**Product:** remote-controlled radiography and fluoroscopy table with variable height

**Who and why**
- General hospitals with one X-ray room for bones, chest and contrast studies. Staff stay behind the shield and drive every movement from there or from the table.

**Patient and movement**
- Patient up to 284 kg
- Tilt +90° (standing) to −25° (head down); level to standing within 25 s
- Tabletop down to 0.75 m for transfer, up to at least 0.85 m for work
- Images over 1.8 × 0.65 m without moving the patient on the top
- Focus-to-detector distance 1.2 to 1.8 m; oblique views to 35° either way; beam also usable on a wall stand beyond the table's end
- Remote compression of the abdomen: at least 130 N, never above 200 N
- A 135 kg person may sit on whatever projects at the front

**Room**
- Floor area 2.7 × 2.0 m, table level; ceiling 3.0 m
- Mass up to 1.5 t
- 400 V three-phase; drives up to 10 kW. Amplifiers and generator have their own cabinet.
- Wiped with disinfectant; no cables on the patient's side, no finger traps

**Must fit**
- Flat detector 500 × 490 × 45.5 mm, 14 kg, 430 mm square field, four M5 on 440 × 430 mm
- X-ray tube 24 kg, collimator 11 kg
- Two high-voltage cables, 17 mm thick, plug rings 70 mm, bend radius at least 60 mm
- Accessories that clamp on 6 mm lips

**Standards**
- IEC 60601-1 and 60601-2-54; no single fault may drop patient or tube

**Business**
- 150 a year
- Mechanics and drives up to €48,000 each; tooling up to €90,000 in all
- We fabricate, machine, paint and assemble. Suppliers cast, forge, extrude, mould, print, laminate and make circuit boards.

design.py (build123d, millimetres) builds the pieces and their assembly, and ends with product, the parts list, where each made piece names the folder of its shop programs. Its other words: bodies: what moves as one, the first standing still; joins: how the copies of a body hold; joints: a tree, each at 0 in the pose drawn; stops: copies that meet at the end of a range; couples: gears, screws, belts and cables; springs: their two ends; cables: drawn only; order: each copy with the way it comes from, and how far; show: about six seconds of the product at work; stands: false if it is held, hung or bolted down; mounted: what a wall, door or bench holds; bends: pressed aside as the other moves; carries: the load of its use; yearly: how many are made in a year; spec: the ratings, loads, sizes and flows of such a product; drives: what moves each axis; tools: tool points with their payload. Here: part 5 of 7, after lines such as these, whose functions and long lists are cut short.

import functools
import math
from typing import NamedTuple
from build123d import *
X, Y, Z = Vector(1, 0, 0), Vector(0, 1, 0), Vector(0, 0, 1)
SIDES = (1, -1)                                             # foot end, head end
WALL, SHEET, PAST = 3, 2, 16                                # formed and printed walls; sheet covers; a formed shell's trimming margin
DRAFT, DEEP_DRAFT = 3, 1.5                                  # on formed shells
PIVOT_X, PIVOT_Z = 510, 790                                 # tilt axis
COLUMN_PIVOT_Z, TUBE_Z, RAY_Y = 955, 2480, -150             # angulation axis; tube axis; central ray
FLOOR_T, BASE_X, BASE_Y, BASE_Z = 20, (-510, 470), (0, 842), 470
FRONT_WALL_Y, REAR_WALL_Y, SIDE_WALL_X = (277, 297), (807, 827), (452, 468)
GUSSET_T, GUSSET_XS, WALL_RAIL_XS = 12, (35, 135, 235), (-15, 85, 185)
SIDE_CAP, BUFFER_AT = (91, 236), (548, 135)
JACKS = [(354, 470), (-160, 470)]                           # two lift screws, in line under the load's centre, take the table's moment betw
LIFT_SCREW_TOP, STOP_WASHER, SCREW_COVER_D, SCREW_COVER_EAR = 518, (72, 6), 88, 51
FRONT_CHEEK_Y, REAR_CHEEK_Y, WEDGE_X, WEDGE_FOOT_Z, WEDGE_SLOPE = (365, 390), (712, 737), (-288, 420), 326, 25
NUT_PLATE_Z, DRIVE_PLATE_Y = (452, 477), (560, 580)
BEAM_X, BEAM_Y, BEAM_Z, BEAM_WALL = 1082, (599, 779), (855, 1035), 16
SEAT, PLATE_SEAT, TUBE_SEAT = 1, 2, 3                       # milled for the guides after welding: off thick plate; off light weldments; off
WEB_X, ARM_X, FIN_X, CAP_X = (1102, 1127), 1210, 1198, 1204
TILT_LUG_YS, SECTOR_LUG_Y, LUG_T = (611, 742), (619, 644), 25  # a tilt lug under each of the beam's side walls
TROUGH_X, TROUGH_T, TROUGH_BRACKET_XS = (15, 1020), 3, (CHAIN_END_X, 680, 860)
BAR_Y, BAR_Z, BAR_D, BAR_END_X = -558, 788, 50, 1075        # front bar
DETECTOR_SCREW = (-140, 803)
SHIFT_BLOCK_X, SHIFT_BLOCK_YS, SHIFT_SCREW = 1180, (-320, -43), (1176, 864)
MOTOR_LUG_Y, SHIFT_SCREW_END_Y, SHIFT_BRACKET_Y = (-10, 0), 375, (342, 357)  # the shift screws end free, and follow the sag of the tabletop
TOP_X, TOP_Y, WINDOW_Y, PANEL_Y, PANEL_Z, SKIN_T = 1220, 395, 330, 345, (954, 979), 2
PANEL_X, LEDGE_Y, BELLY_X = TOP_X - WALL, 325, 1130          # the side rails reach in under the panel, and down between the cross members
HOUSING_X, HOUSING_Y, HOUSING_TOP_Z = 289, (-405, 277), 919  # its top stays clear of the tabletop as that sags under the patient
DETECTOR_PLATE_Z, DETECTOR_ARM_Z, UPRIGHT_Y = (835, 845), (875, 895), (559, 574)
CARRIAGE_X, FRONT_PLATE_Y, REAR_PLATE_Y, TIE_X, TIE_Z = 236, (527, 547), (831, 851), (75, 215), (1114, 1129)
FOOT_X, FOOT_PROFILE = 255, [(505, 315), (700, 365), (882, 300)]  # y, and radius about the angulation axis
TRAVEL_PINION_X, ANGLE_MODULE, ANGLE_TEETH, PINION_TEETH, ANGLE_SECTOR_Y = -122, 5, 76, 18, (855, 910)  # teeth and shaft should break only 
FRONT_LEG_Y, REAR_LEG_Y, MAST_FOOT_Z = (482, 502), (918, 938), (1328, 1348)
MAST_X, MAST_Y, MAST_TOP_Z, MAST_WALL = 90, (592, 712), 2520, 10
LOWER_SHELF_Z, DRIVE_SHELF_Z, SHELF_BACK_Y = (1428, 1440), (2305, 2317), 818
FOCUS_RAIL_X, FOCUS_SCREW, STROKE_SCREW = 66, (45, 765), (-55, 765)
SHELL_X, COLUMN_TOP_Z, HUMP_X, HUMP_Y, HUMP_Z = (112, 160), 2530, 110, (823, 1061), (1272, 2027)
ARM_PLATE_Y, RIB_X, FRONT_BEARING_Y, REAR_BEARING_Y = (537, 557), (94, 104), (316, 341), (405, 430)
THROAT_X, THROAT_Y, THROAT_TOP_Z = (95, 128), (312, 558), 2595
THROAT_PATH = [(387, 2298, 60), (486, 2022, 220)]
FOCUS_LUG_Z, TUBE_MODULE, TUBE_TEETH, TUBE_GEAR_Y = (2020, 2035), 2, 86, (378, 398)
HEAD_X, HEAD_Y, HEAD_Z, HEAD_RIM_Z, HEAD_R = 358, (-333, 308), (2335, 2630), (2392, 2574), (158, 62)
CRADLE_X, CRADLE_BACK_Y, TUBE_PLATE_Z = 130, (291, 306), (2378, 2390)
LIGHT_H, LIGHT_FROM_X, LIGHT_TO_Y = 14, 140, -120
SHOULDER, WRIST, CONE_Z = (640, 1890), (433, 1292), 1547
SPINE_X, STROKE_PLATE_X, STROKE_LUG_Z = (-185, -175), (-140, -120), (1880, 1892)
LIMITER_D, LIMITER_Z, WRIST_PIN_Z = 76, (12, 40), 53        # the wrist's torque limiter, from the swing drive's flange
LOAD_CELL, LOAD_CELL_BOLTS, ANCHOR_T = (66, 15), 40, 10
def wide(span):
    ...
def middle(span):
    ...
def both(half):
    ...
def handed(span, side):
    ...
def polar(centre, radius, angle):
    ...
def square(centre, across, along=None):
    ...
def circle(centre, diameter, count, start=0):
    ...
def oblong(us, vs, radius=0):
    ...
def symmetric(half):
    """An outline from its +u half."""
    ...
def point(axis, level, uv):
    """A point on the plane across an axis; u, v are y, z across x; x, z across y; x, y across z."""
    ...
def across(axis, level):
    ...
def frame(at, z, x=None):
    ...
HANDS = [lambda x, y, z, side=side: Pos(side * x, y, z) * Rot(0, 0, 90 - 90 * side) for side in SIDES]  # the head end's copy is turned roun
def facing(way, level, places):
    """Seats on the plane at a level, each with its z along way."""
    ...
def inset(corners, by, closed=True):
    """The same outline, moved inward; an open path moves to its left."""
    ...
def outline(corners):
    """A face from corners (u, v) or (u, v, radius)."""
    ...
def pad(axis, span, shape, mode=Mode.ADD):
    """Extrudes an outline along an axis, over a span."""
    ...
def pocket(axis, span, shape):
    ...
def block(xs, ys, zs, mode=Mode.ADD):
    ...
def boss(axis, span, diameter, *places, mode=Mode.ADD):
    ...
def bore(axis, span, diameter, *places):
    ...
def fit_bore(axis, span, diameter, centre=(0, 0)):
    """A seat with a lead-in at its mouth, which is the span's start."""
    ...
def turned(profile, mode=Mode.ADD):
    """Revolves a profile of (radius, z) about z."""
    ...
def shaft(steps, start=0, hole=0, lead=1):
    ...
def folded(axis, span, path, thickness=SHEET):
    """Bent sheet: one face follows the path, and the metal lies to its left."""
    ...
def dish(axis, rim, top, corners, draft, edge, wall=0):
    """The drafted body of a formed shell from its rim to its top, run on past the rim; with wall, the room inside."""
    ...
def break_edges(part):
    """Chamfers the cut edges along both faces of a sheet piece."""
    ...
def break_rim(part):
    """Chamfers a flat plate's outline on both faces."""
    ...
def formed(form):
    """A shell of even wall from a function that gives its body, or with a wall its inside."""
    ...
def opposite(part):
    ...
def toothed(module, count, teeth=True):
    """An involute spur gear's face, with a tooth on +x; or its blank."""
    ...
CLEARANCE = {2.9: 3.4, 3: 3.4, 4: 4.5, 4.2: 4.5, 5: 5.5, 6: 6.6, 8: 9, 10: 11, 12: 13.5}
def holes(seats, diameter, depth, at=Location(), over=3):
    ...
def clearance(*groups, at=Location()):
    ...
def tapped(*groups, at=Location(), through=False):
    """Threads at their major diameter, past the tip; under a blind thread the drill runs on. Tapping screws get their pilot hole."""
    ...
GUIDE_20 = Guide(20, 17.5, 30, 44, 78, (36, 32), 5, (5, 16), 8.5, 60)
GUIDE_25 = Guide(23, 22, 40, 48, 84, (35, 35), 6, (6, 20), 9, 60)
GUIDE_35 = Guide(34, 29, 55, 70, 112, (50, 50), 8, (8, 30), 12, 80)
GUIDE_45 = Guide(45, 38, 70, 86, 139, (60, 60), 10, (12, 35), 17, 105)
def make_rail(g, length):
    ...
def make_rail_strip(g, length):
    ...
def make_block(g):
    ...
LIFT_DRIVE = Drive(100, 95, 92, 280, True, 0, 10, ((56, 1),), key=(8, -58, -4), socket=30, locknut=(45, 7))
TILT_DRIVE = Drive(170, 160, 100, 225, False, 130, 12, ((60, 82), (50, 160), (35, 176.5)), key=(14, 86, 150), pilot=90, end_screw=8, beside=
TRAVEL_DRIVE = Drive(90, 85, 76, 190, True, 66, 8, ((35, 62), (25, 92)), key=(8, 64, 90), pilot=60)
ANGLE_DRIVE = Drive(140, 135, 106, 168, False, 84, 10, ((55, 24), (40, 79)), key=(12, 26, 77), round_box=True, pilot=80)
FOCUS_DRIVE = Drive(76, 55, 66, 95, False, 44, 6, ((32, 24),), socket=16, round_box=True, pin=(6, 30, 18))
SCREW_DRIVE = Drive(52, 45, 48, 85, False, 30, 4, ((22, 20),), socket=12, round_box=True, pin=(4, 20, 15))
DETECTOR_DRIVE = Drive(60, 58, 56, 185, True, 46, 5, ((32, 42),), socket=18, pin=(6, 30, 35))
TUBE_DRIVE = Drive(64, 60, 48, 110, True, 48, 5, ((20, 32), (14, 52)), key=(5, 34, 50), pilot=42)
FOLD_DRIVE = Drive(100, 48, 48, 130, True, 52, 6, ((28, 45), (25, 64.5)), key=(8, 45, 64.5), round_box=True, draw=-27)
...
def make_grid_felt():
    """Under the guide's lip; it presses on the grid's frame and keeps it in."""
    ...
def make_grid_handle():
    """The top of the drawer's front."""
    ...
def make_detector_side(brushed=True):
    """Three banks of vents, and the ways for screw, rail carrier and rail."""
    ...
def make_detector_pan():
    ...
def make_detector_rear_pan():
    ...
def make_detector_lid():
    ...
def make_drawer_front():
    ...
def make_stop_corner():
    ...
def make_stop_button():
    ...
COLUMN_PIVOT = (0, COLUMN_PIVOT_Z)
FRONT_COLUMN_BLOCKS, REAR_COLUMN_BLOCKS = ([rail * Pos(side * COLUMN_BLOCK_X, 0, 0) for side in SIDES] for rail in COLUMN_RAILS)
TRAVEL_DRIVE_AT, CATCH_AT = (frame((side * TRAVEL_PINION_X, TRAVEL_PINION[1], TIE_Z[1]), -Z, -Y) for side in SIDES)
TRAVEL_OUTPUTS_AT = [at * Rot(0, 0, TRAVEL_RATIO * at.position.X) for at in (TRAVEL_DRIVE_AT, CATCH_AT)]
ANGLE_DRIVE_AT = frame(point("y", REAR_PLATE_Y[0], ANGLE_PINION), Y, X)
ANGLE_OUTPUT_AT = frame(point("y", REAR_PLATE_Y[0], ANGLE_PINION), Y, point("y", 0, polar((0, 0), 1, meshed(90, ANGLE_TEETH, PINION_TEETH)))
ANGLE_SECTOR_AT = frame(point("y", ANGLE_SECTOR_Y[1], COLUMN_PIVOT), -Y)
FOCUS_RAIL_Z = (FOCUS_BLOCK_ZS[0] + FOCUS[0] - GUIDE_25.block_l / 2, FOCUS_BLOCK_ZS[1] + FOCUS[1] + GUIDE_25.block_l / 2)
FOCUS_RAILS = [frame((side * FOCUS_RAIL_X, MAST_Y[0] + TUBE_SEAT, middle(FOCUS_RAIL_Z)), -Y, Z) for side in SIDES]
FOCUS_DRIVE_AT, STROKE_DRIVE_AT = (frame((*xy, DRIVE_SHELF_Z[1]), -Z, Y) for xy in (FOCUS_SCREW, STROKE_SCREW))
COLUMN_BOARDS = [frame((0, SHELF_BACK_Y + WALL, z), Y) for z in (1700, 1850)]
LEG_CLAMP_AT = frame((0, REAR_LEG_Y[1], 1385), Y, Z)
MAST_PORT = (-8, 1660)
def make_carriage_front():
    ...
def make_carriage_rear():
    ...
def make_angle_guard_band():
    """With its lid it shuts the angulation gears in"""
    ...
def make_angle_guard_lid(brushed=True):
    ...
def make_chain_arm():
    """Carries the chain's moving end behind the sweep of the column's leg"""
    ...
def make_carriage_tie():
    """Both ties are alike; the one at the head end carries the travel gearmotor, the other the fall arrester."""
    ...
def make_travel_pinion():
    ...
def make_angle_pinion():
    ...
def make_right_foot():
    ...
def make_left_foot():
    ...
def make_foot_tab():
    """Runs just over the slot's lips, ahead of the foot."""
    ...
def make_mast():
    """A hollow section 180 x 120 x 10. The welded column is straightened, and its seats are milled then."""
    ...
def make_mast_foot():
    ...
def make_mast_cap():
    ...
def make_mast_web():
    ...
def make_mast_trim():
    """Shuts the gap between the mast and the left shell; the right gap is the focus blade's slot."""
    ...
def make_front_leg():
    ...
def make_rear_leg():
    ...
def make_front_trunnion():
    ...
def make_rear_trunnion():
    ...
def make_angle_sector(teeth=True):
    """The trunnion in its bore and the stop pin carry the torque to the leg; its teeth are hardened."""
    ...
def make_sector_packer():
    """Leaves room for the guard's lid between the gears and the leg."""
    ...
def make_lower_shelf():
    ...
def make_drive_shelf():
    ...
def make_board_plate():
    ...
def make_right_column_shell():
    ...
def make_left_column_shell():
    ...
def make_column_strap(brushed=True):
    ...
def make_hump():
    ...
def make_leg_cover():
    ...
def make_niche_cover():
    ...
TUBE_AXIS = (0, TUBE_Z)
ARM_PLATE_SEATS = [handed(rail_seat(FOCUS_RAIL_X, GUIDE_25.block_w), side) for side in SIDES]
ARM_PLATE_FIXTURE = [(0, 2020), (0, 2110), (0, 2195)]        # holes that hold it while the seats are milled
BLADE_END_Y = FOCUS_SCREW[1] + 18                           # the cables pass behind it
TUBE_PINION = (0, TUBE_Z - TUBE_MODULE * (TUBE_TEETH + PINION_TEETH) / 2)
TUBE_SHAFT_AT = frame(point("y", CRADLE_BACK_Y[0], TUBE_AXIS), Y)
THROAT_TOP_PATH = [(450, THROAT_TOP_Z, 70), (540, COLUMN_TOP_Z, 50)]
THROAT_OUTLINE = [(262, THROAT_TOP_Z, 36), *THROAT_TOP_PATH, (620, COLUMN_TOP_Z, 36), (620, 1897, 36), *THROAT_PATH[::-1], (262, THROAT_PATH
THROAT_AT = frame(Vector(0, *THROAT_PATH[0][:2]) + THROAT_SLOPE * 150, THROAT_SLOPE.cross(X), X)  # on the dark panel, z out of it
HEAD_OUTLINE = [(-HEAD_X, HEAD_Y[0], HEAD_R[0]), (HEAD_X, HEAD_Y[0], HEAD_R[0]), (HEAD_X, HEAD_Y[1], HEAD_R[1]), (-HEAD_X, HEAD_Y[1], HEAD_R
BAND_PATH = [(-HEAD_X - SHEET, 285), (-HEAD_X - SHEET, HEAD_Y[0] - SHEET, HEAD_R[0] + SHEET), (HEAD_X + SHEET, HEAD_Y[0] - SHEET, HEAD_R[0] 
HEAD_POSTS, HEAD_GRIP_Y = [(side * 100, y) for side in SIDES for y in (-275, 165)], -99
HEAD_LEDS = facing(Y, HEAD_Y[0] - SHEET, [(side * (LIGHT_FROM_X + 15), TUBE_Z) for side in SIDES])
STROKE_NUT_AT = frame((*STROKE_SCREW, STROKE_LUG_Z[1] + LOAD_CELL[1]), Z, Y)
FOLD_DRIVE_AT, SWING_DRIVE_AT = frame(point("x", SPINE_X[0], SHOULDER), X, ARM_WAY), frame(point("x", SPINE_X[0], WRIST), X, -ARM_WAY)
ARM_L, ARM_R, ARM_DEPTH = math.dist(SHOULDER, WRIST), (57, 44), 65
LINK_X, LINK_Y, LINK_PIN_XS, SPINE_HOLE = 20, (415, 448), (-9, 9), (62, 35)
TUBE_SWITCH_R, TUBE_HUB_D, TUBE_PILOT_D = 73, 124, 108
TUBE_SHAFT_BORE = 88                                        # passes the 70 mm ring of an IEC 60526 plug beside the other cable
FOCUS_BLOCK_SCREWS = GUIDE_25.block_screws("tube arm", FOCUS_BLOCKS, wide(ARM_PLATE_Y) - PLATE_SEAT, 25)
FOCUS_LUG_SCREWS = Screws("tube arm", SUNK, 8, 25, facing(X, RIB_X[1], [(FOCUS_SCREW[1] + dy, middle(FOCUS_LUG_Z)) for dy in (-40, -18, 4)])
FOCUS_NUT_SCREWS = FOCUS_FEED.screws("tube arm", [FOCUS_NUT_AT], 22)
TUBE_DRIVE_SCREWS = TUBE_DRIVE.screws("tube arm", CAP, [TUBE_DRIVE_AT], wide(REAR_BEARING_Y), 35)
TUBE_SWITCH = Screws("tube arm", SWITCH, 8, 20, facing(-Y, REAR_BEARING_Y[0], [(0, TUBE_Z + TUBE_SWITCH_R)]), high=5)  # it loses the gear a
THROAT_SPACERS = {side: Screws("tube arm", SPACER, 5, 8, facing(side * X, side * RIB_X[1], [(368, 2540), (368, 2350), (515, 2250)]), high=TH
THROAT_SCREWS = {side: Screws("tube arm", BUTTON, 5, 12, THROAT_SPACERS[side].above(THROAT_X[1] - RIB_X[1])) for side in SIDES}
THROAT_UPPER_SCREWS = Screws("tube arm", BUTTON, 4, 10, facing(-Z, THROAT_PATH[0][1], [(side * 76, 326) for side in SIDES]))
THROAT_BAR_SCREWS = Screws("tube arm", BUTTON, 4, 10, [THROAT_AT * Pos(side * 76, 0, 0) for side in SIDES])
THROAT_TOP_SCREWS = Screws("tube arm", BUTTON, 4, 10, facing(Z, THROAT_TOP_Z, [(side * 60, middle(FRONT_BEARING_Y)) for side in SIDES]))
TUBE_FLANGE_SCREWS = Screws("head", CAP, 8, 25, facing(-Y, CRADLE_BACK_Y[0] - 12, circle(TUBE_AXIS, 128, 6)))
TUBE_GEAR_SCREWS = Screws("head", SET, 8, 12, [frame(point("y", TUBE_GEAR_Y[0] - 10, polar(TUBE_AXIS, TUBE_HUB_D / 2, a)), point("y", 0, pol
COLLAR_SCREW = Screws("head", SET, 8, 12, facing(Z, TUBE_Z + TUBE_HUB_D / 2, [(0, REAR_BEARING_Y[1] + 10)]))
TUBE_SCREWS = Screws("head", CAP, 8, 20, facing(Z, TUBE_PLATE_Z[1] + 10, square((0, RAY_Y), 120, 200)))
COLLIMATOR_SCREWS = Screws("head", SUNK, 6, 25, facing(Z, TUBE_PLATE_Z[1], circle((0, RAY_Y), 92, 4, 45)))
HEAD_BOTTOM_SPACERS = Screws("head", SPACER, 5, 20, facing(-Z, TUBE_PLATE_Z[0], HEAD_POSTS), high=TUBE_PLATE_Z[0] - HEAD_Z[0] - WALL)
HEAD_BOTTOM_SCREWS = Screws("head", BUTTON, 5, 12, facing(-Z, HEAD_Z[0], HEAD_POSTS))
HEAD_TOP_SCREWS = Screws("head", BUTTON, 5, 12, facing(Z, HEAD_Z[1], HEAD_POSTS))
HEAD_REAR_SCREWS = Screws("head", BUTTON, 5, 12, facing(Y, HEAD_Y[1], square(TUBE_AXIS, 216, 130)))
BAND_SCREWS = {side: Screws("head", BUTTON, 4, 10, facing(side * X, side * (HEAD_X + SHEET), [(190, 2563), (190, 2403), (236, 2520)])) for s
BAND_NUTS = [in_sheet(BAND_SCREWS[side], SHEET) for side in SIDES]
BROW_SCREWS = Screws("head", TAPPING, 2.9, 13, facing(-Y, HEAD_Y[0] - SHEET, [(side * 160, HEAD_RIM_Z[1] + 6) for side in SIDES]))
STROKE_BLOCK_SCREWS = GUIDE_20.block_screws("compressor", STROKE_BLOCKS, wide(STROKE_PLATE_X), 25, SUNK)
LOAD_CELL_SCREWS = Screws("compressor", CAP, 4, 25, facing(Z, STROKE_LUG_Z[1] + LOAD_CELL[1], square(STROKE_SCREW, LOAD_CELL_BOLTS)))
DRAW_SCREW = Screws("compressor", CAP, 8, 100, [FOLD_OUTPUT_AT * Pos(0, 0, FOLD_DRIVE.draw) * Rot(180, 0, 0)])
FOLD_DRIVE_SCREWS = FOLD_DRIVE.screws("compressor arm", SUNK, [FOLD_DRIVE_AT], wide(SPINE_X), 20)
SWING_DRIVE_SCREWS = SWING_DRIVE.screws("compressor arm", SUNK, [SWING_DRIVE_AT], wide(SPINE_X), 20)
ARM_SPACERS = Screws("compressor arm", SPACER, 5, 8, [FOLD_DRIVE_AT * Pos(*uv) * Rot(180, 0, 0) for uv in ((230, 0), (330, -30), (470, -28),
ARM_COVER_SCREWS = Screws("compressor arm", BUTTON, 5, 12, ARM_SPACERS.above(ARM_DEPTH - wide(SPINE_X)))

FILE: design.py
def make_arm_plate():
    with BuildPart() as part:
        pad("y", ARM_PLATE_Y, [(-RIB_X[0], 1995), (RIB_X[0], 1995), (RIB_X[0], 2092), (40, 2092, 10), (40, 2190, 10), (RIB_X[0], 2190), (RIB_X[0], 2400), (36, 2400), (36, 2220, 8), (-36, 2220, 8), (-36, 2400), (-RIB_X[0], 2400)])  # notched for the cables and the gear motor
        for xs in ARM_PLATE_SEATS:
            block(xs, (ARM_PLATE_Y[1] - PLATE_SEAT, ARM_PLATE_Y[1]), (1900, 2500), Mode.SUBTRACT)
        bore("y", ARM_PLATE_Y, CLEARANCE[6], *ARM_PLATE_FIXTURE)
        clearance(FOCUS_BLOCK_SCREWS)
    return part.part


def rib(side):
    xs = handed(RIB_X, side)
    with BuildPart() as part:
        pad("x", xs, inset(THROAT_OUTLINE, 10.5))
        block(xs, (FRONT_BEARING_Y[0], ARM_PLATE_Y[1]), (1995, 2700), Mode.INTERSECT)
        if side > 0:
            pad("x", xs, [(520, 2016), (538, 1998), (BLADE_END_Y, 1998, 6), (BLADE_END_Y, 2058, 6), (ARM_PLATE_Y[1], 2082), (520, 2082)])  # the blade that reaches the focus nut
            pocket("x", xs, oblong((484, 600), (2092, 2190), 12))
            clearance(FOCUS_LUG_SCREWS)
        pocket("x", xs, oblong((450, 515), (2330, 2480), 25))
        tapped(THROAT_SPACERS[side], through=True)
    return part.part


def make_right_rib():
    return rib(1)


def make_left_rib():
    return rib(-1)


def bearing_plate(ys, zs, seat):
    pad("y", ys, oblong(both(RIB_X[0]), zs))
    bore("y", ys, B6820[1] - 7, TUBE_AXIS)
    fit_bore("y", seat, housing(B6820), TUBE_AXIS)


def make_front_bearing_plate():
    with BuildPart() as part:
        bearing_plate(FRONT_BEARING_Y, (THROAT_PATH[0][1] + SHEET, THROAT_TOP_Z - SHEET), (FRONT_BEARING_Y[0], FRONT_BEARING_Y[0] + B6820[2]))
        bore("y", FRONT_BEARING_Y, 11, *square(TUBE_PINION, TUBE_DRIVE.bolts))  # the hexagon key reaches the gear motor's screws through these
        tapped(THROAT_UPPER_SCREWS, THROAT_TOP_SCREWS)
    return part.part


def make_rear_bearing_plate():
    with BuildPart() as part:
        bearing_plate(REAR_BEARING_Y, (2256, THROAT_TOP_Z - 4), (REAR_BEARING_Y[1], REAR_BEARING_Y[1] - B6820[2]))  # it shuts the gears in
        bore("y", REAR_BEARING_Y, TUBE_DRIVE.pilot, TUBE_PINION)
        holes(TUBE_SWITCH.seats, TUBE_SWITCH.d, wide(REAR_BEARING_Y) + 1)
        clearance(TUBE_DRIVE_SCREWS)
    return part.part


def make_throat_bar():
    with BuildPart() as part:
        block(both(RIB_X[0]), both(10), (-SHEET - 15, -SHEET))
        tapped(THROAT_BAR_SCREWS, at=THROAT_AT, through=True)
    return part.part


def make_focus_lug():
    x, y = FOCUS_SCREW
    with BuildPart() as part:
        pad("z", FOCUS_LUG_Z, [(RIB_X[0], y - 49), (RIB_X[0], BLADE_END_Y - 4), (x + 22, y + 32, 12), (x - 30, y + 32, 12), (x - 30, y - 34, 12), (x + 25, y - 34), (x + 33, y - 49)])
        bore("z", FOCUS_LUG_Z, FOCUS_FEED.nut_d + 0.5, FOCUS_SCREW)
        tapped(FOCUS_NUT_SCREWS, through=True)
        tapped(FOCUS_LUG_SCREWS)
        holes(FOCUS_LUG_SCREWS.seats[:1], FOCUS_LUG_SCREWS.d, 40)  # the first runs through
    return part.part

def make_tube_pinion():
    return make_pinion(TUBE_MODULE, PINION_TEETH, wide(TUBE_GEAR_Y), TUBE_DRIVE)


def throat_form(wall):
    return dish("x", *THROAT_X, THROAT_OUTLINE, 33, 8, wall)


@functools.cache
def make_right_throat():
    with BuildPart() as part:
        formed(throat_form)
        block((THROAT_X[0], 200), THROAT_Y, (1800, 2700), Mode.INTERSECT)
        clearance(THROAT_SCREWS[1])
    return part.part


def make_left_throat():
    return opposite(make_right_throat())


THROAT_PANEL_PATH = [(THROAT_Y[0], THROAT_PATH[0][1]), *THROAT_PATH, (584, 1927)]


def make_throat_panel(brushed=True):
    with BuildPart() as part:
        folded("x", both(RIB_X[0] - 0.5), THROAT_PANEL_PATH)
        for side in SIDES:
            holes([frame((side * 85, 584, 1927), (0, *polar((0, 0), 1, 230.3)))], 76, 5)  # round the rails
        add(THROAT_AT * extrude(outline(oblong(both(4), both(60), 3.9)), 5, both=True, mode=Mode.PRIVATE), mode=Mode.SUBTRACT)
        clearance(THROAT_UPPER_SCREWS, THROAT_BAR_SCREWS)
        if brushed:
            break_edges(part)
    return part.part


THROAT_LID_PATH = [(THROAT_Y[1] + 2, COLUMN_TOP_Z), *THROAT_TOP_PATH[::-1], (THROAT_Y[0], THROAT_TOP_Z)]


def make_throat_top(brushed=True):
    with BuildPart() as part:
        folded("x", both(RIB_X[0] - 0.5), THROAT_LID_PATH)
        clearance(THROAT_TOP_SCREWS)
        if brushed:
            break_edges(part)
    return part.part


def make_throat_light():
    with BuildPart() as part:
        pad("z", (0, 3), oblong(both(LIGHT_H / 2), both(66), LIGHT_H / 2 - 0.1))
    return part.part


def make_throat_leds():
    with BuildPart() as part:
        block(both(3.5), both(55), (-1.8, 0))
    return part.part


def make_tube_shaft():
    y0 = CRADLE_BACK_Y[0]
    with BuildPart() as part:
        shaft([(150, 0), (TUBE_PILOT_D - 0.1, FRONT_BEARING_Y[0] - y0), (B6820[0], REAR_BEARING_Y[1] + 21 - y0)], -12, TUBE_SHAFT_BORE)
        clearance(TUBE_FLANGE_SCREWS, at=TUBE_SHAFT_AT)
    return part.part


TUBE_GEAR_AT, GEAR_HUB = frame(point("y", TUBE_GEAR_Y[1], TUBE_AXIS), -Y), (TUBE_HUB_D, 40)


def make_tube_gear():
    with BuildPart() as part:
        extrude(toothed(TUBE_MODULE, TUBE_TEETH), wide(TUBE_GEAR_Y), dir=Z)
        boss("z", (wide(TUBE_GEAR_Y), GEAR_HUB[1]), GEAR_HUB[0])
        bore("z", (0, 50), B6820[0] + 0.03)
        bore("z", (0, 50), 9, (0, -TUBE_SWITCH_R))          # for the limit switch
        tapped(TUBE_GEAR_SCREWS, at=TUBE_GEAR_AT, through=True)
    return part.part


def make_shaft_collar():
    with BuildPart() as part:
        shaft([(107, 2), (TUBE_HUB_D, 20)], 0, B6820[0] + 0.03, 0.5)
        bore("y", (-TUBE_HUB_D, 0), COLLAR_SCREW.d, (0, 10))
    return part.part


def make_cradle_back():
    with BuildPart() as part:
        pad("y", CRADLE_BACK_Y, oblong(both(CRADLE_X + 5), (HEAD_RIM_Z[0] + 3, HEAD_RIM_Z[1] - 4), 8))
        fit_bore("y", CRADLE_BACK_Y, TUBE_PILOT_D, TUBE_AXIS)
        tapped(TUBE_FLANGE_SCREWS, HEAD_REAR_SCREWS, through=True)
    return part.part


def make_tube_plate():
    with BuildPart() as part:
        pad("z", TUBE_PLATE_Z, oblong(both(CRADLE_X + 5), (-295, 270), 12))
        pocket("z", TUBE_PLATE_Z, oblong(both(85), (0, 190), 30))
        bore("z", TUBE_PLATE_Z, 60, (0, RAY_Y))  # the ray passes here
        bore("z", TUBE_PLATE_Z, CLEARANCE[5], *HEAD_POSTS)
        clearance(COLLIMATOR_SCREWS)
        tapped(TUBE_SCREWS, through=True)
    return part.part


def make_cradle_rib():
    with BuildPart() as part:
        pad("x", both(5), [(-50, TUBE_PLATE_Z[1]), (CRADLE_BACK_Y[0], TUBE_PLATE_Z[1]), (CRADLE_BACK_Y[0], 2555), (265, 2555), (130, 2425, 80), (-50, 2405)])
    return part.part


def make_cover_post():
    high = HEAD_Z[1] - WALL - TUBE_PLATE_Z[1]
    with BuildPart() as part:
        boss("z", (0, high), 12)
        tapped(HEAD_TOP_SCREWS, HEAD_BOTTOM_SPACERS, at=Pos(*HEAD_POSTS[0], TUBE_PLATE_Z[1]))
    return part.part


def make_xray_tube():
    """The shielded, oil-filled housing: port flange, two high-voltage sockets with their plugs, two fans."""
    base = TUBE_PLATE_Z[1] - TUBE_Z
    with BuildPart() as part:
        revolve(outline([(-245, 0), (-245, 76, 30), (-90, 76), (-80, 82), (80, 82), (90, 76), (245, 76, 30), (245, 0)]), Axis.X)
        pad("z", (base, base + 10), oblong(both(72), both(112), 10))
        boss("z", (base + 10, -60), 120)
        bore("z", (base, -70), 50)  # the port
        for side in SIDES:
            boss("y", (0, 135), 62, (side * 175, 10))
            boss("y", (135, 150), 70, (side * 175, 10))  # threaded ring
            boss("y", (150, 190), 32, (side * 175, 10))
            pad("z", (70, 106), oblong(handed((15, 105), side), both(45), 8))
            bore("z", (92, 106), 82, (side * 60, 0))
            boss("z", (90, 103), 30, (side * 60, 0))
        bore("z", (base, base + 10), CLEARANCE[8], *square((0, 0), 120, 200))
    return part.part


COLLIMATOR_Y, COLLIMATOR_Z = (-140, 143), (-243, -48)


def make_collimator():
    with BuildPart() as part:
        block(both(120), COLLIMATOR_Y, COLLIMATOR_Z)
        fillet(part.edges(), 9)
        pad("z", (COLLIMATOR_Z[0] + 12, COLLIMATOR_Z[1]), oblong(both(116), (100, 212), 10))  # lamp and filter housing
        boss("z", (COLLIMATOR_Z[1], 0), 120)
        bore("z", (-10, 0), 50)
        bore("z", (-18, 0), 6, *circle((0, 0), 92, 4, 45))
        pocket("z", (COLLIMATOR_Z[0], COLLIMATOR_Z[0] + 3), oblong(both(78), both(85), 6))  # the exit window
        for side in SIDES:
            pad("y", (-125, 95), [(side * u, COLLIMATOR_Z[0] + v) for u, v in ((100, 1), (100, -19), (82, -19), (82, -15), (92, -15), (92, 1))])  # accessory rails
            add(frame((side * 62, COLLIMATOR_Y[0], -158), -Y) * Solid.make_cone(21, 15, 24))  # shutter knobs
        block(both(100), (-125, -113), (COLLIMATOR_Z[0] - 19, COLLIMATOR_Z[0] - 13))
        boss("y", (COLLIMATOR_Y[0] - 2, COLLIMATOR_Y[0] + 1), 11, *[(x, -132) for x in (-18, 0, 18)])
        block(both(48), (COLLIMATOR_Y[0], COLLIMATOR_Y[0] + 2), (-104, -86), Mode.SUBTRACT)
    return part.part


def make_collimator_display():
    with BuildPart() as part:
        block(both(48), (COLLIMATOR_Y[0], COLLIMATOR_Y[0] + 2), (-104, -86))
    return part.part


def head_top_form(wall):
    return dish("z", HEAD_RIM_Z[1], HEAD_Z[1], inset(HEAD_OUTLINE, 0.4), 25, 32, wall)


def head_bottom_form(wall):
    tail = Solid.extrude(across("x", -400) * outline(inset([(HEAD_Y[1] + 30, HEAD_RIM_Z[0] + 9), (180, HEAD_Z[0] - 4), (400, HEAD_Z[0] - 4)], -wall)), 800 * X)  # follows the band's round end
    return dish("z", HEAD_RIM_Z[0], HEAD_Z[0], inset(HEAD_OUTLINE, 0.4), 32, 14, wall).cut(tail)


def make_head_top():
    with BuildPart() as part:
        formed(head_top_form)
        block(both(400), both(400), (HEAD_RIM_Z[1], 2700), Mode.INTERSECT)
        bore("z", (2620, 2640), 7, *[(side * 60 + u, RAY_Y + v) for side in SIDES for u, v in [(0, 0), *circle((0, 0), 32, 6), *circle((0, 0), 64, 12)]])  # over the tube's fans
        clearance(HEAD_TOP_SCREWS)
        tapped(BROW_SCREWS)
    return part.part


def make_head_bottom():
    with BuildPart() as part:
        formed(head_bottom_form)
        block(both(400), both(400), (2300, HEAD_RIM_Z[0]), Mode.INTERSECT)
        bore("z", (2330, 2345), 150, (0, RAY_Y))
        bore("z", (2330, 2345), 30, (60, 30))  # for the collimator's cable
        clearance(HEAD_BOTTOM_SCREWS)
    return part.part


LIGHT_OUT = SHEET + WALL
LIGHT_PATH = [(LIGHT_FROM_X, HEAD_Y[0] - LIGHT_OUT), (HEAD_X + LIGHT_OUT, HEAD_Y[0] - LIGHT_OUT, HEAD_R[0] + LIGHT_OUT), (HEAD_X + LIGHT_OUT, LIGHT_TO_Y)]


def make_head_band(brushed=True):
    with BuildPart() as part:
        folded("z", (2380, 2600), BAND_PATH)
        pad("x", both(400), [(-340, 2394), (-170, 2387, 300), (280, 2388, 97), (280, 2592, 97), (-90, 2574, 900), (-340, 2586)], Mode.INTERSECT)
        holes(HEAD_LEDS, 7, 1)
        clearance(*BAND_SCREWS.values(), BROW_SCREWS)
        if brushed:
            break_edges(part)
    return part.part


def make_head_light():
    """Edge-lit by an LED at its inner end."""
    with BuildPart() as part:
        folded("z", both(LIGHT_H / 2), LIGHT_PATH, WALL)
        fillet([edge for edge in part.edges() if abs(edge.length - WALL) < 0.01], LIGHT_H / 2 - 0.1)
    return part.part


HEAD_REAR_PATH = [(HEAD_X, 150), *HEAD_OUTLINE[2:], (-HEAD_X, 150)]


def make_head_rear(brushed=True):
    with BuildPart() as part:
        folded("z", (HEAD_RIM_Z[0] + 0.5, HEAD_RIM_Z[1] - 0.5), HEAD_REAR_PATH)
        bore("y", (300, 320), TUBE_PILOT_D + 6, TUBE_AXIS)
        for side in SIDES:
            for z in (-40, -20, 0, 20, 40):
                pocket("y", (300, 320), oblong(handed((175, 275), side), (TUBE_Z + z - 4, TUBE_Z + z + 4), 3.9))  # air inlet
        clearance(HEAD_REAR_SCREWS)
        tapped(*BAND_NUTS)
        if brushed:
            break_edges(part)
    return part.part


RECESS_X, RECESS_W, RECESS_Z = 345, 84, (2345, 2369)        # the grip's finger recess: its back wall ends bluntly against the shell


def head_grip_form(wall):
    side = Solid.extrude(across("y", -80) * outline(inset([(305, 2336, 3.5), (312, 2312, 6), (342, 2312, 12), (372, 2368, 8), (353, 2386, 3.5), (320, 2386, 3.5)], wall)), 160 * Y)
    front = Solid.extrude(across("x", 290) * outline(inset(symmetric([(52, 2312, 10), (74, 2355, 10), (74, 2395)]), wall)), 110 * X)
    return (side & front).cut(Solid.make_box(50, RECESS_W + 2 * wall, 60, Plane((RECESS_X - wall, -RECESS_W / 2 - wall, RECESS_Z[0] - wall))))


def make_head_grip():
    """Hollow against the shell."""
    with BuildPart() as part:
        formed(head_grip_form)
        add(Pos(0, -HEAD_GRIP_Y, 0) * head_bottom_form(0), mode=Mode.SUBTRACT)
        block((RECESS_X - WALL, RECESS_X), both(RECESS_W / 2), (RECESS_Z[1], HEAD_RIM_Z[0]), Mode.SUBTRACT)
    return part.part


def make_compressor_carriage(keyway=True):
    with BuildPart() as part:
        pad("x", STROKE_PLATE_X, [(612, 1800, 10), (690, 1800, 10), (700, 1865, 10), (792, 1865, 6), (792, 1907, 6), (700, 1907, 10), (690, 1980, 10), (612, 1980, 10)])
        bore("x", STROKE_PLATE_X, FOLD_DRIVE.seat(), SHOULDER)
        if keyway:
            block(STROKE_PLATE_X, (SHOULDER[0], SHOULDER[0] + FOLD_DRIVE.keyway()), (SHOULDER[1] - FOLD_DRIVE.key[0] / 2, SHOULDER[1] + FOLD_DRIVE.key[0] / 2), Mode.SUBTRACT)
        clearance(STROKE_BLOCK_SCREWS)
    return part.part


def make_fold_anchor():
    """Behind the carriage's keyed bore; one draw screw in it holds the arm"""
    with BuildPart() as part:
        boss("z", (0, ANCHOR_T), 38)
        bore("z", (0, ANCHOR_T), DRAW_SCREW.d)
    return part.part


def make_stroke_lug():
    (x, y), half = STROKE_SCREW, LOAD_CELL[0] / 2 - 5
    with BuildPart() as part:
        pad("z", STROKE_LUG_Z, [(STROKE_PLATE_X[1], y - half), (x + half, y - half, 8), (x + half, y + half, 8), (STROKE_PLATE_X[1], y + half - 2)])
        bore("z", STROKE_LUG_Z, SMALL_FEED.nut_d + 2, STROKE_SCREW)
        tapped(LOAD_CELL_SCREWS, through=True)
    return part.part


def make_load_cell():
    """A ring between the stroke nut and its lug; its hub stands clear of the lug"""
    d, high = LOAD_CELL
    with BuildPart() as part:
        shaft([(d, 0)], -high, SMALL_FEED.nut_d + 0.5, 0.5)
        bore("z", (-high, 1 - high), SMALL_FEED.flange[0] + 2)
        bore("z", (-12, 0), SMALL_FEED.thread, *SMALL_FEED.places())
        clearance(LOAD_CELL_SCREWS, at=STROKE_NUT_AT)
    return part.part


ARM_SHAPE = symmetric([(ARM_R[0] + 1.2, -ARM_R[0], ARM_R[0] - 1), (ARM_R[1] - 0.9, ARM_L + ARM_R[1], ARM_R[1] - 2)])
ARM_SHAPE = [(v, u, r) for u, v, r in ARM_SHAPE]            # along the arm from the shoulder, and across it


def make_compressor_spine(brushed=True):
    with BuildPart() as part:
        pad("z", (0, wide(SPINE_X)), inset(ARM_SHAPE, 4))
        bore("z", (0, 20), FOLD_DRIVE.output[0][0] + 5, (0, 0))
        bore("z", (0, 20), 22, (ARM_L, 0))
        bore("z", (0, 20), 14, SPINE_HOLE)
        clearance(FOLD_DRIVE_SCREWS, SWING_DRIVE_SCREWS, at=FOLD_DRIVE_AT)
        tapped(ARM_SPACERS, at=FOLD_DRIVE_AT, through=True)
        if brushed:
            break_rim(part)
    return part.part


def compressor_form(wall):
    back = wide(SPINE_X) - ARM_DEPTH
    cap = Solid.make_cone(26 - wall, 22 - wall + 0.18 * wall, 22 - wall, Plane((ARM_L, 0, back + 8), z_dir=-Z))  # over the wrist
    cap = cap.fillet(8 - wall, cap.faces().sort_by(Axis.Z)[0].edges())
    return dish("z", wide(SPINE_X), back, ARM_SHAPE, DRAFT, 10, wall).fuse(cap)


def make_compressor_cover():
    with BuildPart() as part:
        formed(compressor_form)
        block((-100, 800), both(100), (-100, wide(SPINE_X)), Mode.INTERSECT)
        clearance(ARM_COVER_SCREWS, at=FOLD_DRIVE_AT)
    return part.part


def make_torque_limiter():
    """Ball-detent type, clamped and keyed on the swing drive. Over 45 N m, which is 175 N on the cone, it lets go altogether: so does a hand that lifts the cone."""
    u = SWING_DRIVE
    with BuildPart() as part:
        shaft([(LIMITER_D, LIMITER_Z[1]), (16, WRIST_PIN_Z + 13)], LIMITER_Z[0])
        bore("z", (0, u.output[0][1] + 0.5), u.seat())
        block((0, u.keyway()), both(u.key[0] / 2), (0, u.output[0][1]), Mode.SUBTRACT)
        bore("x", both(10), 5, (0, WRIST_PIN_Z))
    return part.part


WRIST_STUB_D, WRIST_PIN_L, KNUCKLE_R = 18, 35, 16
WRIST_START, WRIST_SHOULDER, WRIST_END = LIMITER_Z[1] + 1, -SPINE_X[0] - LINK_X, -SPINE_X[0] + LINK_X - 4
WRIST_SHAFT_PROFILE = [(16.5, WRIST_START), (17.5, WRIST_START + 1), (17.5, 62), (14, 95), (14, WRIST_SHOULDER), (WRIST_STUB_D / 2, WRIST_SHOULDER), (WRIST_STUB_D / 2, WRIST_END - 1), (WRIST_STUB_D / 2 - 1, WRIST_END)]
WRIST_PINS = [SWING_DRIVE_AT * frame((-WRIST_PIN_L / 2, 0, WRIST_PIN_Z), X), *[Pos(x, WRIST[0], WRIST[1] - KNUCKLE_R + 0.5) for x in LINK_PIN_XS]]


def make_wrist_shaft():
    with BuildPart() as part:
        turned([(0, WRIST_START), *WRIST_SHAFT_PROFILE, (0, WRIST_END)])
        bore("z", (WRIST_START, WRIST_START + 30), 16.02)   # on the torque limiter's stub
        holes(WRIST_PINS, 5, 2, SWING_DRIVE_AT, over=WRIST_PIN_L + 2)
    return part.part


def make_cone():
    """Cone and link are one thin plastic shell, clear to X-rays; the nearest metal is the wrist, outside the field. About the cone's axis, from its rim."""
    wrist, deep, axis_z = WRIST[1] - CONE_Z, wide(LINK_Y), LINK_Y[1] - WRIST[0]
    section, slot = oblong(both(LINK_X), (0, deep), 7), oblong(both(7), (-179, -115), 6.5)
    with BuildPart() as part:
        turned([(0, 0), (54.5, 0), (57, 25, 40), (50, 77, 46), (0, 77)])
        pad("y", (wrist, -40), section)
        boss("x", both(LINK_X), 2 * KNUCKLE_R, (wrist, axis_z))
        turned([(0, -1), (52, -1), (54.5, 25, 37.5), (47.8, 74.5, 43.5), (0, 74.5)], Mode.SUBTRACT)
        pocket("y", (wrist + 28, -40), inset(section, WALL))
        pad("z", (0, deep), inset(slot, -WALL))
        pocket("z", (0, deep), slot)
        bore("x", (-LINK_X, LINK_X - WALL), WRIST_STUB_D + 0.2, (wrist, axis_z))
        bore("y", (wrist - KNUCKLE_R - 1, wrist + 22), 5, *[(x, axis_z) for x in LINK_PIN_XS])
    return part.part


if __name__ == "__main__":
    assembly = Compound(children=[
        Location() * make_floor_plate(),  # Floor plate-1
        Location() * make_kerb(),  # Kerb-1
        Location() * make_front_wall(),  # Front wall-1
        Location() * make_rear_wall(),  # Rear wall-1
        Location() * make_side_wall(),  # Side wall-1
        *[Pos(x, FRONT_WALL_Y[0], FLOOR_T) * make_gusset() for x in GUSSET_XS],  # Gusset
        Location() * make_base_hood(),  # Base hood-1
        SIDE_CAP_AT * make_side_cap(),  # Side cap-1
        Location() * make_base_shoulder(),  # Base shoulder-1
        Location() * make_well_liner(),  # Well liner-1
        Location() * make_bay_side(),  # Bay side-1
        Location() * make_base_side_panel(),  # Base side panel-1
        Location() * make_base_rear_panel(),  # Base rear panel-1
        Location() * make_loop_outer(),  # Loop outer-1
        Location() * make_loop_inner(),  # Loop inner-1
        Location() * make_loop_cheek(),  # Loop cheek-1
        Location() * make_loop_lid(),  # Loop lid-1
        *[at * make_loop_post() for at in LOOP_POSTS],  # Loop post
        *[at * make_inlet() for at in INLETS],  # Inlet
        *[at * make_motor_socket() for at in MOTOR_SOCKETS],  # Motor socket
        *[at * Pos(0, 0, -SHEET - SOCKET_HEX_H) * make_socket_locknut() for at in MOTOR_SOCKETS],  # Socket locknut
        *[at * make_hv_socket() for at in HV_SOCKETS],  # HV socket
        frame(point("x", BASE_X[1], BUFFER_AT), X) * make_upright_buffer(),  # Upright buffer-1
        *[Pos(170, middle(ys), FLOOR_T) * make_pad(PAD_T) for ys in (FRONT_CHEEK_Y, REAR_CHEEK_Y)],  # Lift pad
        TILT_PAD_AT * make_pad(4),  # Tilt pad-1
        *[at * make_gearmotor(LIFT_DRIVE) for at in JACKS_AT],  # Lift gearmotor
        *[at * make_output(LIFT_DRIVE) for at in JACKS_AT],  # Lift output
        *[at * make_locknut(LIFT_DRIVE) for at in JACKS_AT],  # Lift locknut
        DETECTOR_DRIVE.pin_at(DETECTOR_DRIVE_AT) * make_pin(*FOCUS_DRIVE.pin[:2]),  # Hub pin-1
        FOCUS_DRIVE.pin_at(FOCUS_DRIVE_AT) * make_pin(*FOCUS_DRIVE.pin[:2]),  # Hub pin-2
        *[SCREW_DRIVE.pin_at(at) * make_pin(*SCREW_DRIVE.pin[:2]) for at in (*SHIFT_DRIVES, STROKE_DRIVE_AT)],  # Small hub pin
        *[at * make_earth_lug() for at in EARTH_LUGS],  # Earth lug
        EARTH_LUGS[1] * Pos(0, 0, LUG_FOOT) * make_earth_nut(),  # Earth nut-1
        frame(point("y", BASE_Y[1], CABLE_HOLE), Y) * make_cable_bush(LARGE_PORT),  # Large cable bush-1
        *[at * make_cable_bush(PORT) for at in (*facing(Y, REAR_CHEEK_Y[1], [CHEEK_PORT]), *facing(Z, BEAM_Z[1], [BEAM_PORT]), *facing(Y, BEAM_Y[1], [BEAM_REAR_PORT]))],  # Port bush
        *[at * make_lift_screw(LIFT_FEED, LIFT_DRIVE, LIFT_SCREW_L) for at in JACKS_AT],  # Lift screw
        *[at * make_nut(LIFT_FEED) for at in LIFT_NUTS],  # Lift nut
        *[at * make_lift_safety_nut(LIFT_FEED) for at in LIFT_NUTS],  # Lift safety nut
        *[Pos(*xy, NUT_PLATE_Z[1]) * make_screw_cover() for xy in JACKS],  # Screw cover
        *[Pos(*xy, LIFT_SCREW_TOP) * make_lift_stop_washer() for xy in JACKS],  # Lift stop washer
        LIFT_RAIL * make_rail(GUIDE_45, LIFT_RAIL_L),  # Lift rail-1
        LIFT_BLOCK * make_block(GUIDE_45),  # Lift block-1
        *[at * make_rail(GUIDE_45, LIFT_RAIL_L) for at in WALL_RAILS],  # Wall rail
        *[at * make_block(GUIDE_45) for at in CHEEK_BLOCKS],  # Wall block
        *[at * Pos(0, 0, BOARD_LIFT) * make_node_board() for at in (BASE_BOARD_AT, BEAM_BOARD_AT, *COLUMN_BOARDS)],  # Node board
        Location() * make_front_cheek(),  # Front cheek-1
        Location() * make_rear_cheek(),  # Rear cheek-1
        Location() * make_lift_end_plate(),  # Lift end plate-1
        Location() * make_lift_side_plate(),  # Lift side plate-1
        Location() * make_nut_plate(),  # Nut plate-1
        Location() * make_end_nut_plate(),  # End nut plate-1
        Location() * make_nip_guard(),  # Nip guard-1
        Location() * make_cheek_tab(),  # Cheek tab-1
        PINION_CAP_AT * make_pinion_cap(),  # Pinion cap-1
        PINION_CAP_AT * make_pinion_washer(),  # Pinion washer-1
        Location() * make_tilt_drive_plate(),  # Tilt drive plate-1
        Location() * make_wedge_cover(),  # Wedge cover-1
        Location() * make_wedge_back(),  # Wedge back-1

        Location() * make_guide_ledge(),  # Guide ledge-1
        *[at * make_drive_post() for at in facing(Y, DRIVE_PLATE_Y[0], DRIVE_POSTS)],  # Drive post
        Location() * make_lift_duct(),  # Lift duct-1
        Location() * make_lift_trim(),  # Lift trim-1
        TILT_DRIVE_AT * make_gearmotor(TILT_DRIVE),  # Tilt gearmotor-1
        TILT_OUTPUT_AT * make_output(TILT_DRIVE),  # Tilt output-1
        TILT_OUTPUT_AT * Pos(0, 0, TILT_DRIVE.output[0][1]) * make_tilt_pinion(),  # Tilt pinion-1
        frame(point("y", REAR_CHEEK_Y[1], TILT_PINION), -Y) * make_race(NU207, True, floating=True),  # Pinion bearing outer-1
        frame(point("y", REAR_CHEEK_Y[1], TILT_PINION), -Y) * make_race(NU207, False, floating=True),  # Pinion bearing inner-1
        TILT_BEARINGS[0] * make_race(NJ1012, True),  # Tilt bearing outer-1
        TILT_BEARINGS[0] * make_race(NJ1012, False),  # Tilt bearing inner-1
        TILT_BEARINGS[1] * make_race(NJ1010, True),  # Rear tilt bearing outer-1
        TILT_BEARINGS[1] * make_race(NJ1010, False),  # Rear tilt bearing inner-1
        Location() * make_beam(),  # Beam-1
        *[Pos(x, 0, 0) * make_beam_end_plate() for x in (BEAM_X, -WEB_X[0])],  # Beam end plate
        *[Pos(PIVOT_X, y, PIVOT_Z) * make_tilt_lug() for y in TILT_LUG_YS],  # Tilt lug
        *[Pos(PIVOT_X, y, PIVOT_Z) * Rot(0, 0, turn) * make_sector_lug() for y, turn in zip(SECTOR_LUG_Y, (0, 180))],  # Sector lug
        TILT_BEARINGS[0] * make_tilt_shaft(),  # Tilt shaft-1
        TILT_BEARINGS[0] * Rot(180, 0, 0) * make_tilt_cap(),  # Tilt cap-1
        TILT_SLEEVE_AT * make_tilt_sleeve(),  # Tilt sleeve-1
        SECTOR_AT * make_tilt_sector(),  # Tilt sector-1
        Location() * make_bow_cheek(),  # Bow cheek-1
        Location() * make_bow_band(),  # Bow band-1
        Pos(0, 0, BEAM_Z[1]) * make_rack(),  # Rack-1
        Location() * make_right_beam_cover(),  # Right beam cover-1
        Location() * make_left_beam_cover(),  # Left beam cover-1
        Location() * make_beam_rear_cover(),  # Beam rear cover-1
        Location() * make_slot_liner(),  # Slot liner-1
        *[at * make_slot_lip() for at in SLOT_LIPS],  # Slot lip
        Location() * make_chain_tray(),  # Chain tray-1
        Location() * make_chain_trough(),  # Chain trough-1
        *[Pos(x, 0, 0) * make_trough_bracket() for x in TROUGH_BRACKET_XS],  # Trough bracket
        *[at * make_chain_end() for at in CHAIN_ENDS],  # Chain end
        *[at * make_small_chain_end() for at in SMALL_CHAIN_ENDS],  # Small chain end
        *[at * make_travel_stop() for at in TRAVEL_STOPS],  # Travel stop
        *[at * make_pad(PAD_T) for at in TRAVEL_PADS],  # Travel pad
        Location() * make_buffer_strike(),  # Buffer strike-1
        Location() * make_strike_plate(),  # Strike plate-1
        Location() * make_right_upper_cap(),  # Right upper cap-1
        Location() * make_right_lower_cap(),  # Right lower cap-1
        Location() * make_right_arm_web(),  # Right arm web-1
        Location() * make_right_arm_shell(),  # Right arm shell-1
        Location() * make_right_corner(),  # Right corner-1
        Location() * make_right_grip(),  # Right grip-1
        Location() * make_left_upper_cap(),  # Left upper cap-1
        Location() * make_left_lower_cap(),  # Left lower cap-1
        Location() * make_left_arm_web(),  # Left arm web-1
        Location() * make_left_arm_shell(),  # Left arm shell-1
        Location() * make_left_corner(),  # Left corner-1
        Location() * make_left_grip(),  # Left grip-1
        Location() * make_right_knee(),  # Right knee-1
        Location() * make_left_knee(),  # Left knee-1
        *[at * make_cable_bush(SMALL_PORT) for at in facing(Y, MAST_Y[1], [MAST_PORT]) + facing(-Z, BEAM_Z[0], [TRAY_PORT]) + facing(Z, DETECTOR_PLATE_Z[1], [STOP_LEAD_PORT])],  # Cable bush
        Location() * make_arm_flange(),  # Arm flange-1
        Pos(0, sum(FLANGE_Y), 0) * Rot(0, 0, 180) * make_arm_flange(),  # Arm flange-2
        *[turn(SHIFT_SCREW[0], middle(MOTOR_LUG_Y), SHIFT_SCREW[1]) * make_motor_lug() for turn in HANDS],  # Motor lug
        Location() * make_bar_bridge(),  # Bar bridge-1
        *[turn(0, BAR_Y, BAR_Z) * make_front_bar() for turn in HANDS],  # Front bar
        Location() * make_grip_strap(),  # Grip strap-1
        KEYPAD_AT * make_key_panel(),  # Key panel-1
        KEYPAD_AT * make_key_mat(),  # Key mat-1
        KEYPAD_AT * Pos(0, 0, -KEY_BOARD_DEPTH - BOARD_T) * make_key_board(),  # Key board-1
        *[at * make_rail(GUIDE_35, COLUMN_RAIL_L) for at in COLUMN_RAILS],  # Travel rail
        *[at * make_rail_strip(GUIDE_35, COLUMN_RAIL_L) for at in COLUMN_RAILS],  # Rail strip
        *[at * make_block(GUIDE_35) for at in FRONT_COLUMN_BLOCKS + REAR_COLUMN_BLOCKS],  # Travel block
        *[at * make_rail(GUIDE_20, DETECTOR_RAIL_L) for at in (DETECTOR_RAIL, CARRIER_RAIL)],  # Detector rail
        *[at * make_block(GUIDE_20) for at in DETECTOR_BLOCKS + CARRIER_BLOCKS],  # Detector block
        Location() * make_rail_carrier(),  # Rail carrier-1
        *[Pos(x, 0, 0) * make_carrier_end_plate() for x in (BEAM_X, -WEB_X[0])],  # Carrier end plate
        DETECTOR_DRIVE_AT * make_gearmotor(DETECTOR_DRIVE),  # Detector gearmotor-1
        DETECTOR_DRIVE_AT * make_output(DETECTOR_DRIVE),  # Detector output-1
        DETECTOR_DRIVE_AT * make_feed_screw(DETECTOR_FEED, DETECTOR_DRIVE, WEB_X[1] + WEB_X[0] + 8, (B6901[0] + 0.01, 12)),  # Detector screw-1
        DETECTOR_NUT_AT * make_nut(DETECTOR_FEED),  # Detector nut-1
        frame(point("x", -WEB_X[0], DETECTOR_SCREW), -X) * make_race(B6901, True),  # Screw bearing outer-1
        frame(point("x", -WEB_X[0], DETECTOR_SCREW), -X) * make_race(B6901, False),  # Screw bearing inner-1
        *[at * make_gearmotor(SCREW_DRIVE) for at in SHIFT_DRIVES],  # Shift gearmotor
        *[at * make_output(SCREW_DRIVE) for at in SHIFT_DRIVES],  # Shift output
        *[at * make_feed_screw(SMALL_FEED, SCREW_DRIVE, SHIFT_SCREW_END_Y - MOTOR_LUG_Y[0]) for at in SHIFT_DRIVES],  # Shift screw
        *[at * make_nut(SMALL_FEED) for at in SHIFT_NUTS],  # Shift nut
        Pos(*STROKE_SCREW, LOWER_SHELF_Z[0]) * make_ring(12, 18 + BUSH_FIT, 10),  # Screw bush-1
        *[Pos(0, 0, z) * make_top_skin() for z in (PANEL_Z[0], PANEL_Z[1] - SKIN_T)],  # Top skin
        Pos(0, 0, PANEL_Z[0] + SKIN_T) * make_top_core(),  # Top core-1
        *[turn(0, 0, 0) * make_side_rail() for turn in HANDS],  # Side rail
        *[turn(PANEL_X, 0, 0) * make_top_end_cap() for turn in HANDS],  # Top end cap
        *[Pos(side * SHIFT_BLOCK_X, 0, 0) * make_cross_member() for side in SIDES],  # Cross member
        *[turn(SHIFT_BLOCK_X, middle(SHIFT_BRACKET_Y), 0) * make_shift_bracket() for turn in HANDS],  # Shift bracket
        *[at * make_rail(GUIDE_20, wide(SHIFT_RAIL_Y)) for at in SHIFT_RAILS],  # Shift rail
        *[at * make_block(GUIDE_20) for at in SHIFT_BLOCKS],  # Shift block
        Location() * make_detector_plate(),  # Detector plate-1
        Location() * make_detector_nut_bracket(),  # Detector nut bracket-1
        Location() * make_detector_arm(),  # Detector arm-1
        Location() * make_detector_upright(),  # Detector upright-1
        Location() * make_detector_riser(),  # Detector riser-1
        Pos(0, RAY_Y, DETECTOR_PLATE_Z[1]) * make_flat_panel(),  # Flat panel-1
        Pos(0, RAY_Y, CHAMBER_Z[0]) * make_ion_chamber(),  # Ion chamber-1
        Location() * make_grid(),  # Grid-1
        Location() * make_grid_handle(),  # Grid handle-1
        *[turn(0, RAY_Y, 0) * make_grid_guide() for turn in HANDS],  # Grid guide
        *[turn(0, RAY_Y, 0) * make_grid_felt() for turn in HANDS],  # Grid felt
        *[Pos(x, 0, 0) * make_detector_side() for x in (HOUSING_X - SHEET, -HOUSING_X)],  # Detector side
        Location() * make_detector_pan(),  # Detector pan-1
        Location() * make_detector_rear_pan(),  # Detector rear pan-1
        Location() * make_detector_lid(),  # Detector lid-1
        Location() * make_drawer_front(),  # Drawer front-1
        Location() * make_stop_corner(),  # Stop corner-1
        *[at * make_stop_button() for at in STOP_BUTTONS],  # Stop button
        *[at * Pos(0, 0, -WALL - 6.1) * make_ring(22, 28, 6) for at in STOP_BUTTONS],  # Button nut
        Location() * make_carriage_front(),  # Carriage front-1
        Location() * make_carriage_rear(),  # Carriage rear-1
        Location() * make_carriage_tie(),  # Carriage tie-1
        Pos(0, 0, sum(TIE_Z)) * Rot(0, 180, 0) * make_carriage_tie(),  # Carriage tie-2
        *[at * make_cable_clamp() for at in (TROUGH_CLAMP_AT, LEG_CLAMP_AT, LOOP_CLAMP_AT)],  # Cable clamp
        Location() * make_right_foot(),  # Right foot-1
        Location() * make_left_foot(),  # Left foot-1
        *[Pos(x, 0, 0) * make_foot_tab() for x in (FOOT_X, -FOOT_X - WALL)],  # Foot tab
        TRAVEL_DRIVE_AT * make_gearmotor(TRAVEL_DRIVE),  # Travel gearmotor-1
        TRAVEL_OUTPUTS_AT[0] * make_output(TRAVEL_DRIVE),  # Travel output-1
        CATCH_AT * make_catch(TRAVEL_DRIVE),  # Travel catch-1
        TRAVEL_OUTPUTS_AT[1] * make_output(TRAVEL_DRIVE),  # Catch output-1
        *[at * Pos(0, 0, TRAVEL_DRIVE.output[0][1]) * make_travel_pinion() for at in TRAVEL_OUTPUTS_AT],  # Travel pinion
        ANGLE_DRIVE_AT * make_gearmotor(ANGLE_DRIVE),  # Angle gearmotor-1
        ANGLE_OUTPUT_AT * make_output(ANGLE_DRIVE),  # Angle output-1
        ANGLE_OUTPUT_AT * Pos(0, 0, ANGLE_DRIVE.output[0][1]) * make_angle_pinion(),  # Angle pinion-1
        *[frame(point("y", y, COLUMN_PIVOT), way) * make_race(B20206, True) for y, way in ((FRONT_PLATE_Y[0], Y), (REAR_PLATE_Y[1], -Y))],  # Column bearing outer
        *[frame(point("y", y, COLUMN_PIVOT), way) * make_race(B20206, False) for y, way in ((FRONT_PLATE_Y[0], Y), (REAR_PLATE_Y[1], -Y))],  # Column bearing inner
        Location() * make_mast(),  # Mast-1
        Location() * make_mast_foot(),  # Mast foot-1
        Location() * make_mast_cap(),  # Mast cap-1
        Location() * make_front_leg(),  # Front leg-1
        Location() * make_rear_leg(),  # Rear leg-1
        Location() * make_lower_shelf(),  # Lower shelf-1
        Location() * make_drive_shelf(),  # Drive shelf-1
        *[Pos(side * (MAST_X - 20), 0, 0) * make_mast_web() for side in SIDES],  # Mast web
        Location() * make_mast_trim(),  # Mast trim-1
        frame(point("y", FRONT_LEG_Y[0], COLUMN_PIVOT), Y) * make_front_trunnion(),  # Front trunnion-1
        frame(point("y", REAR_LEG_Y[1], COLUMN_PIVOT), -Y) * make_rear_trunnion(),  # Rear trunnion-1
        ANGLE_SECTOR_AT * make_angle_sector(),  # Angle sector-1
        Location() * make_sector_packer(),  # Sector packer-1
        Location() * make_angle_guard_band(),  # Angle guard band-1
        Location() * make_angle_guard_lid(),  # Angle guard lid-1
        Location() * make_chain_arm(),  # Chain arm-1
        Location() * make_board_plate(),  # Board plate-1
        Location() * make_column_strap(),  # Column strap-1
        Location() * make_right_column_shell(),  # Right column shell-1
        Location() * make_left_column_shell(),  # Left column shell-1
        Location() * make_hump(),  # Hump-1
        Location() * make_leg_cover(),  # Leg cover-1
        Location() * make_niche_cover(),  # Niche cover-1
        *[at * make_rail(GUIDE_25, wide(FOCUS_RAIL_Z)) for at in FOCUS_RAILS],  # Focus rail
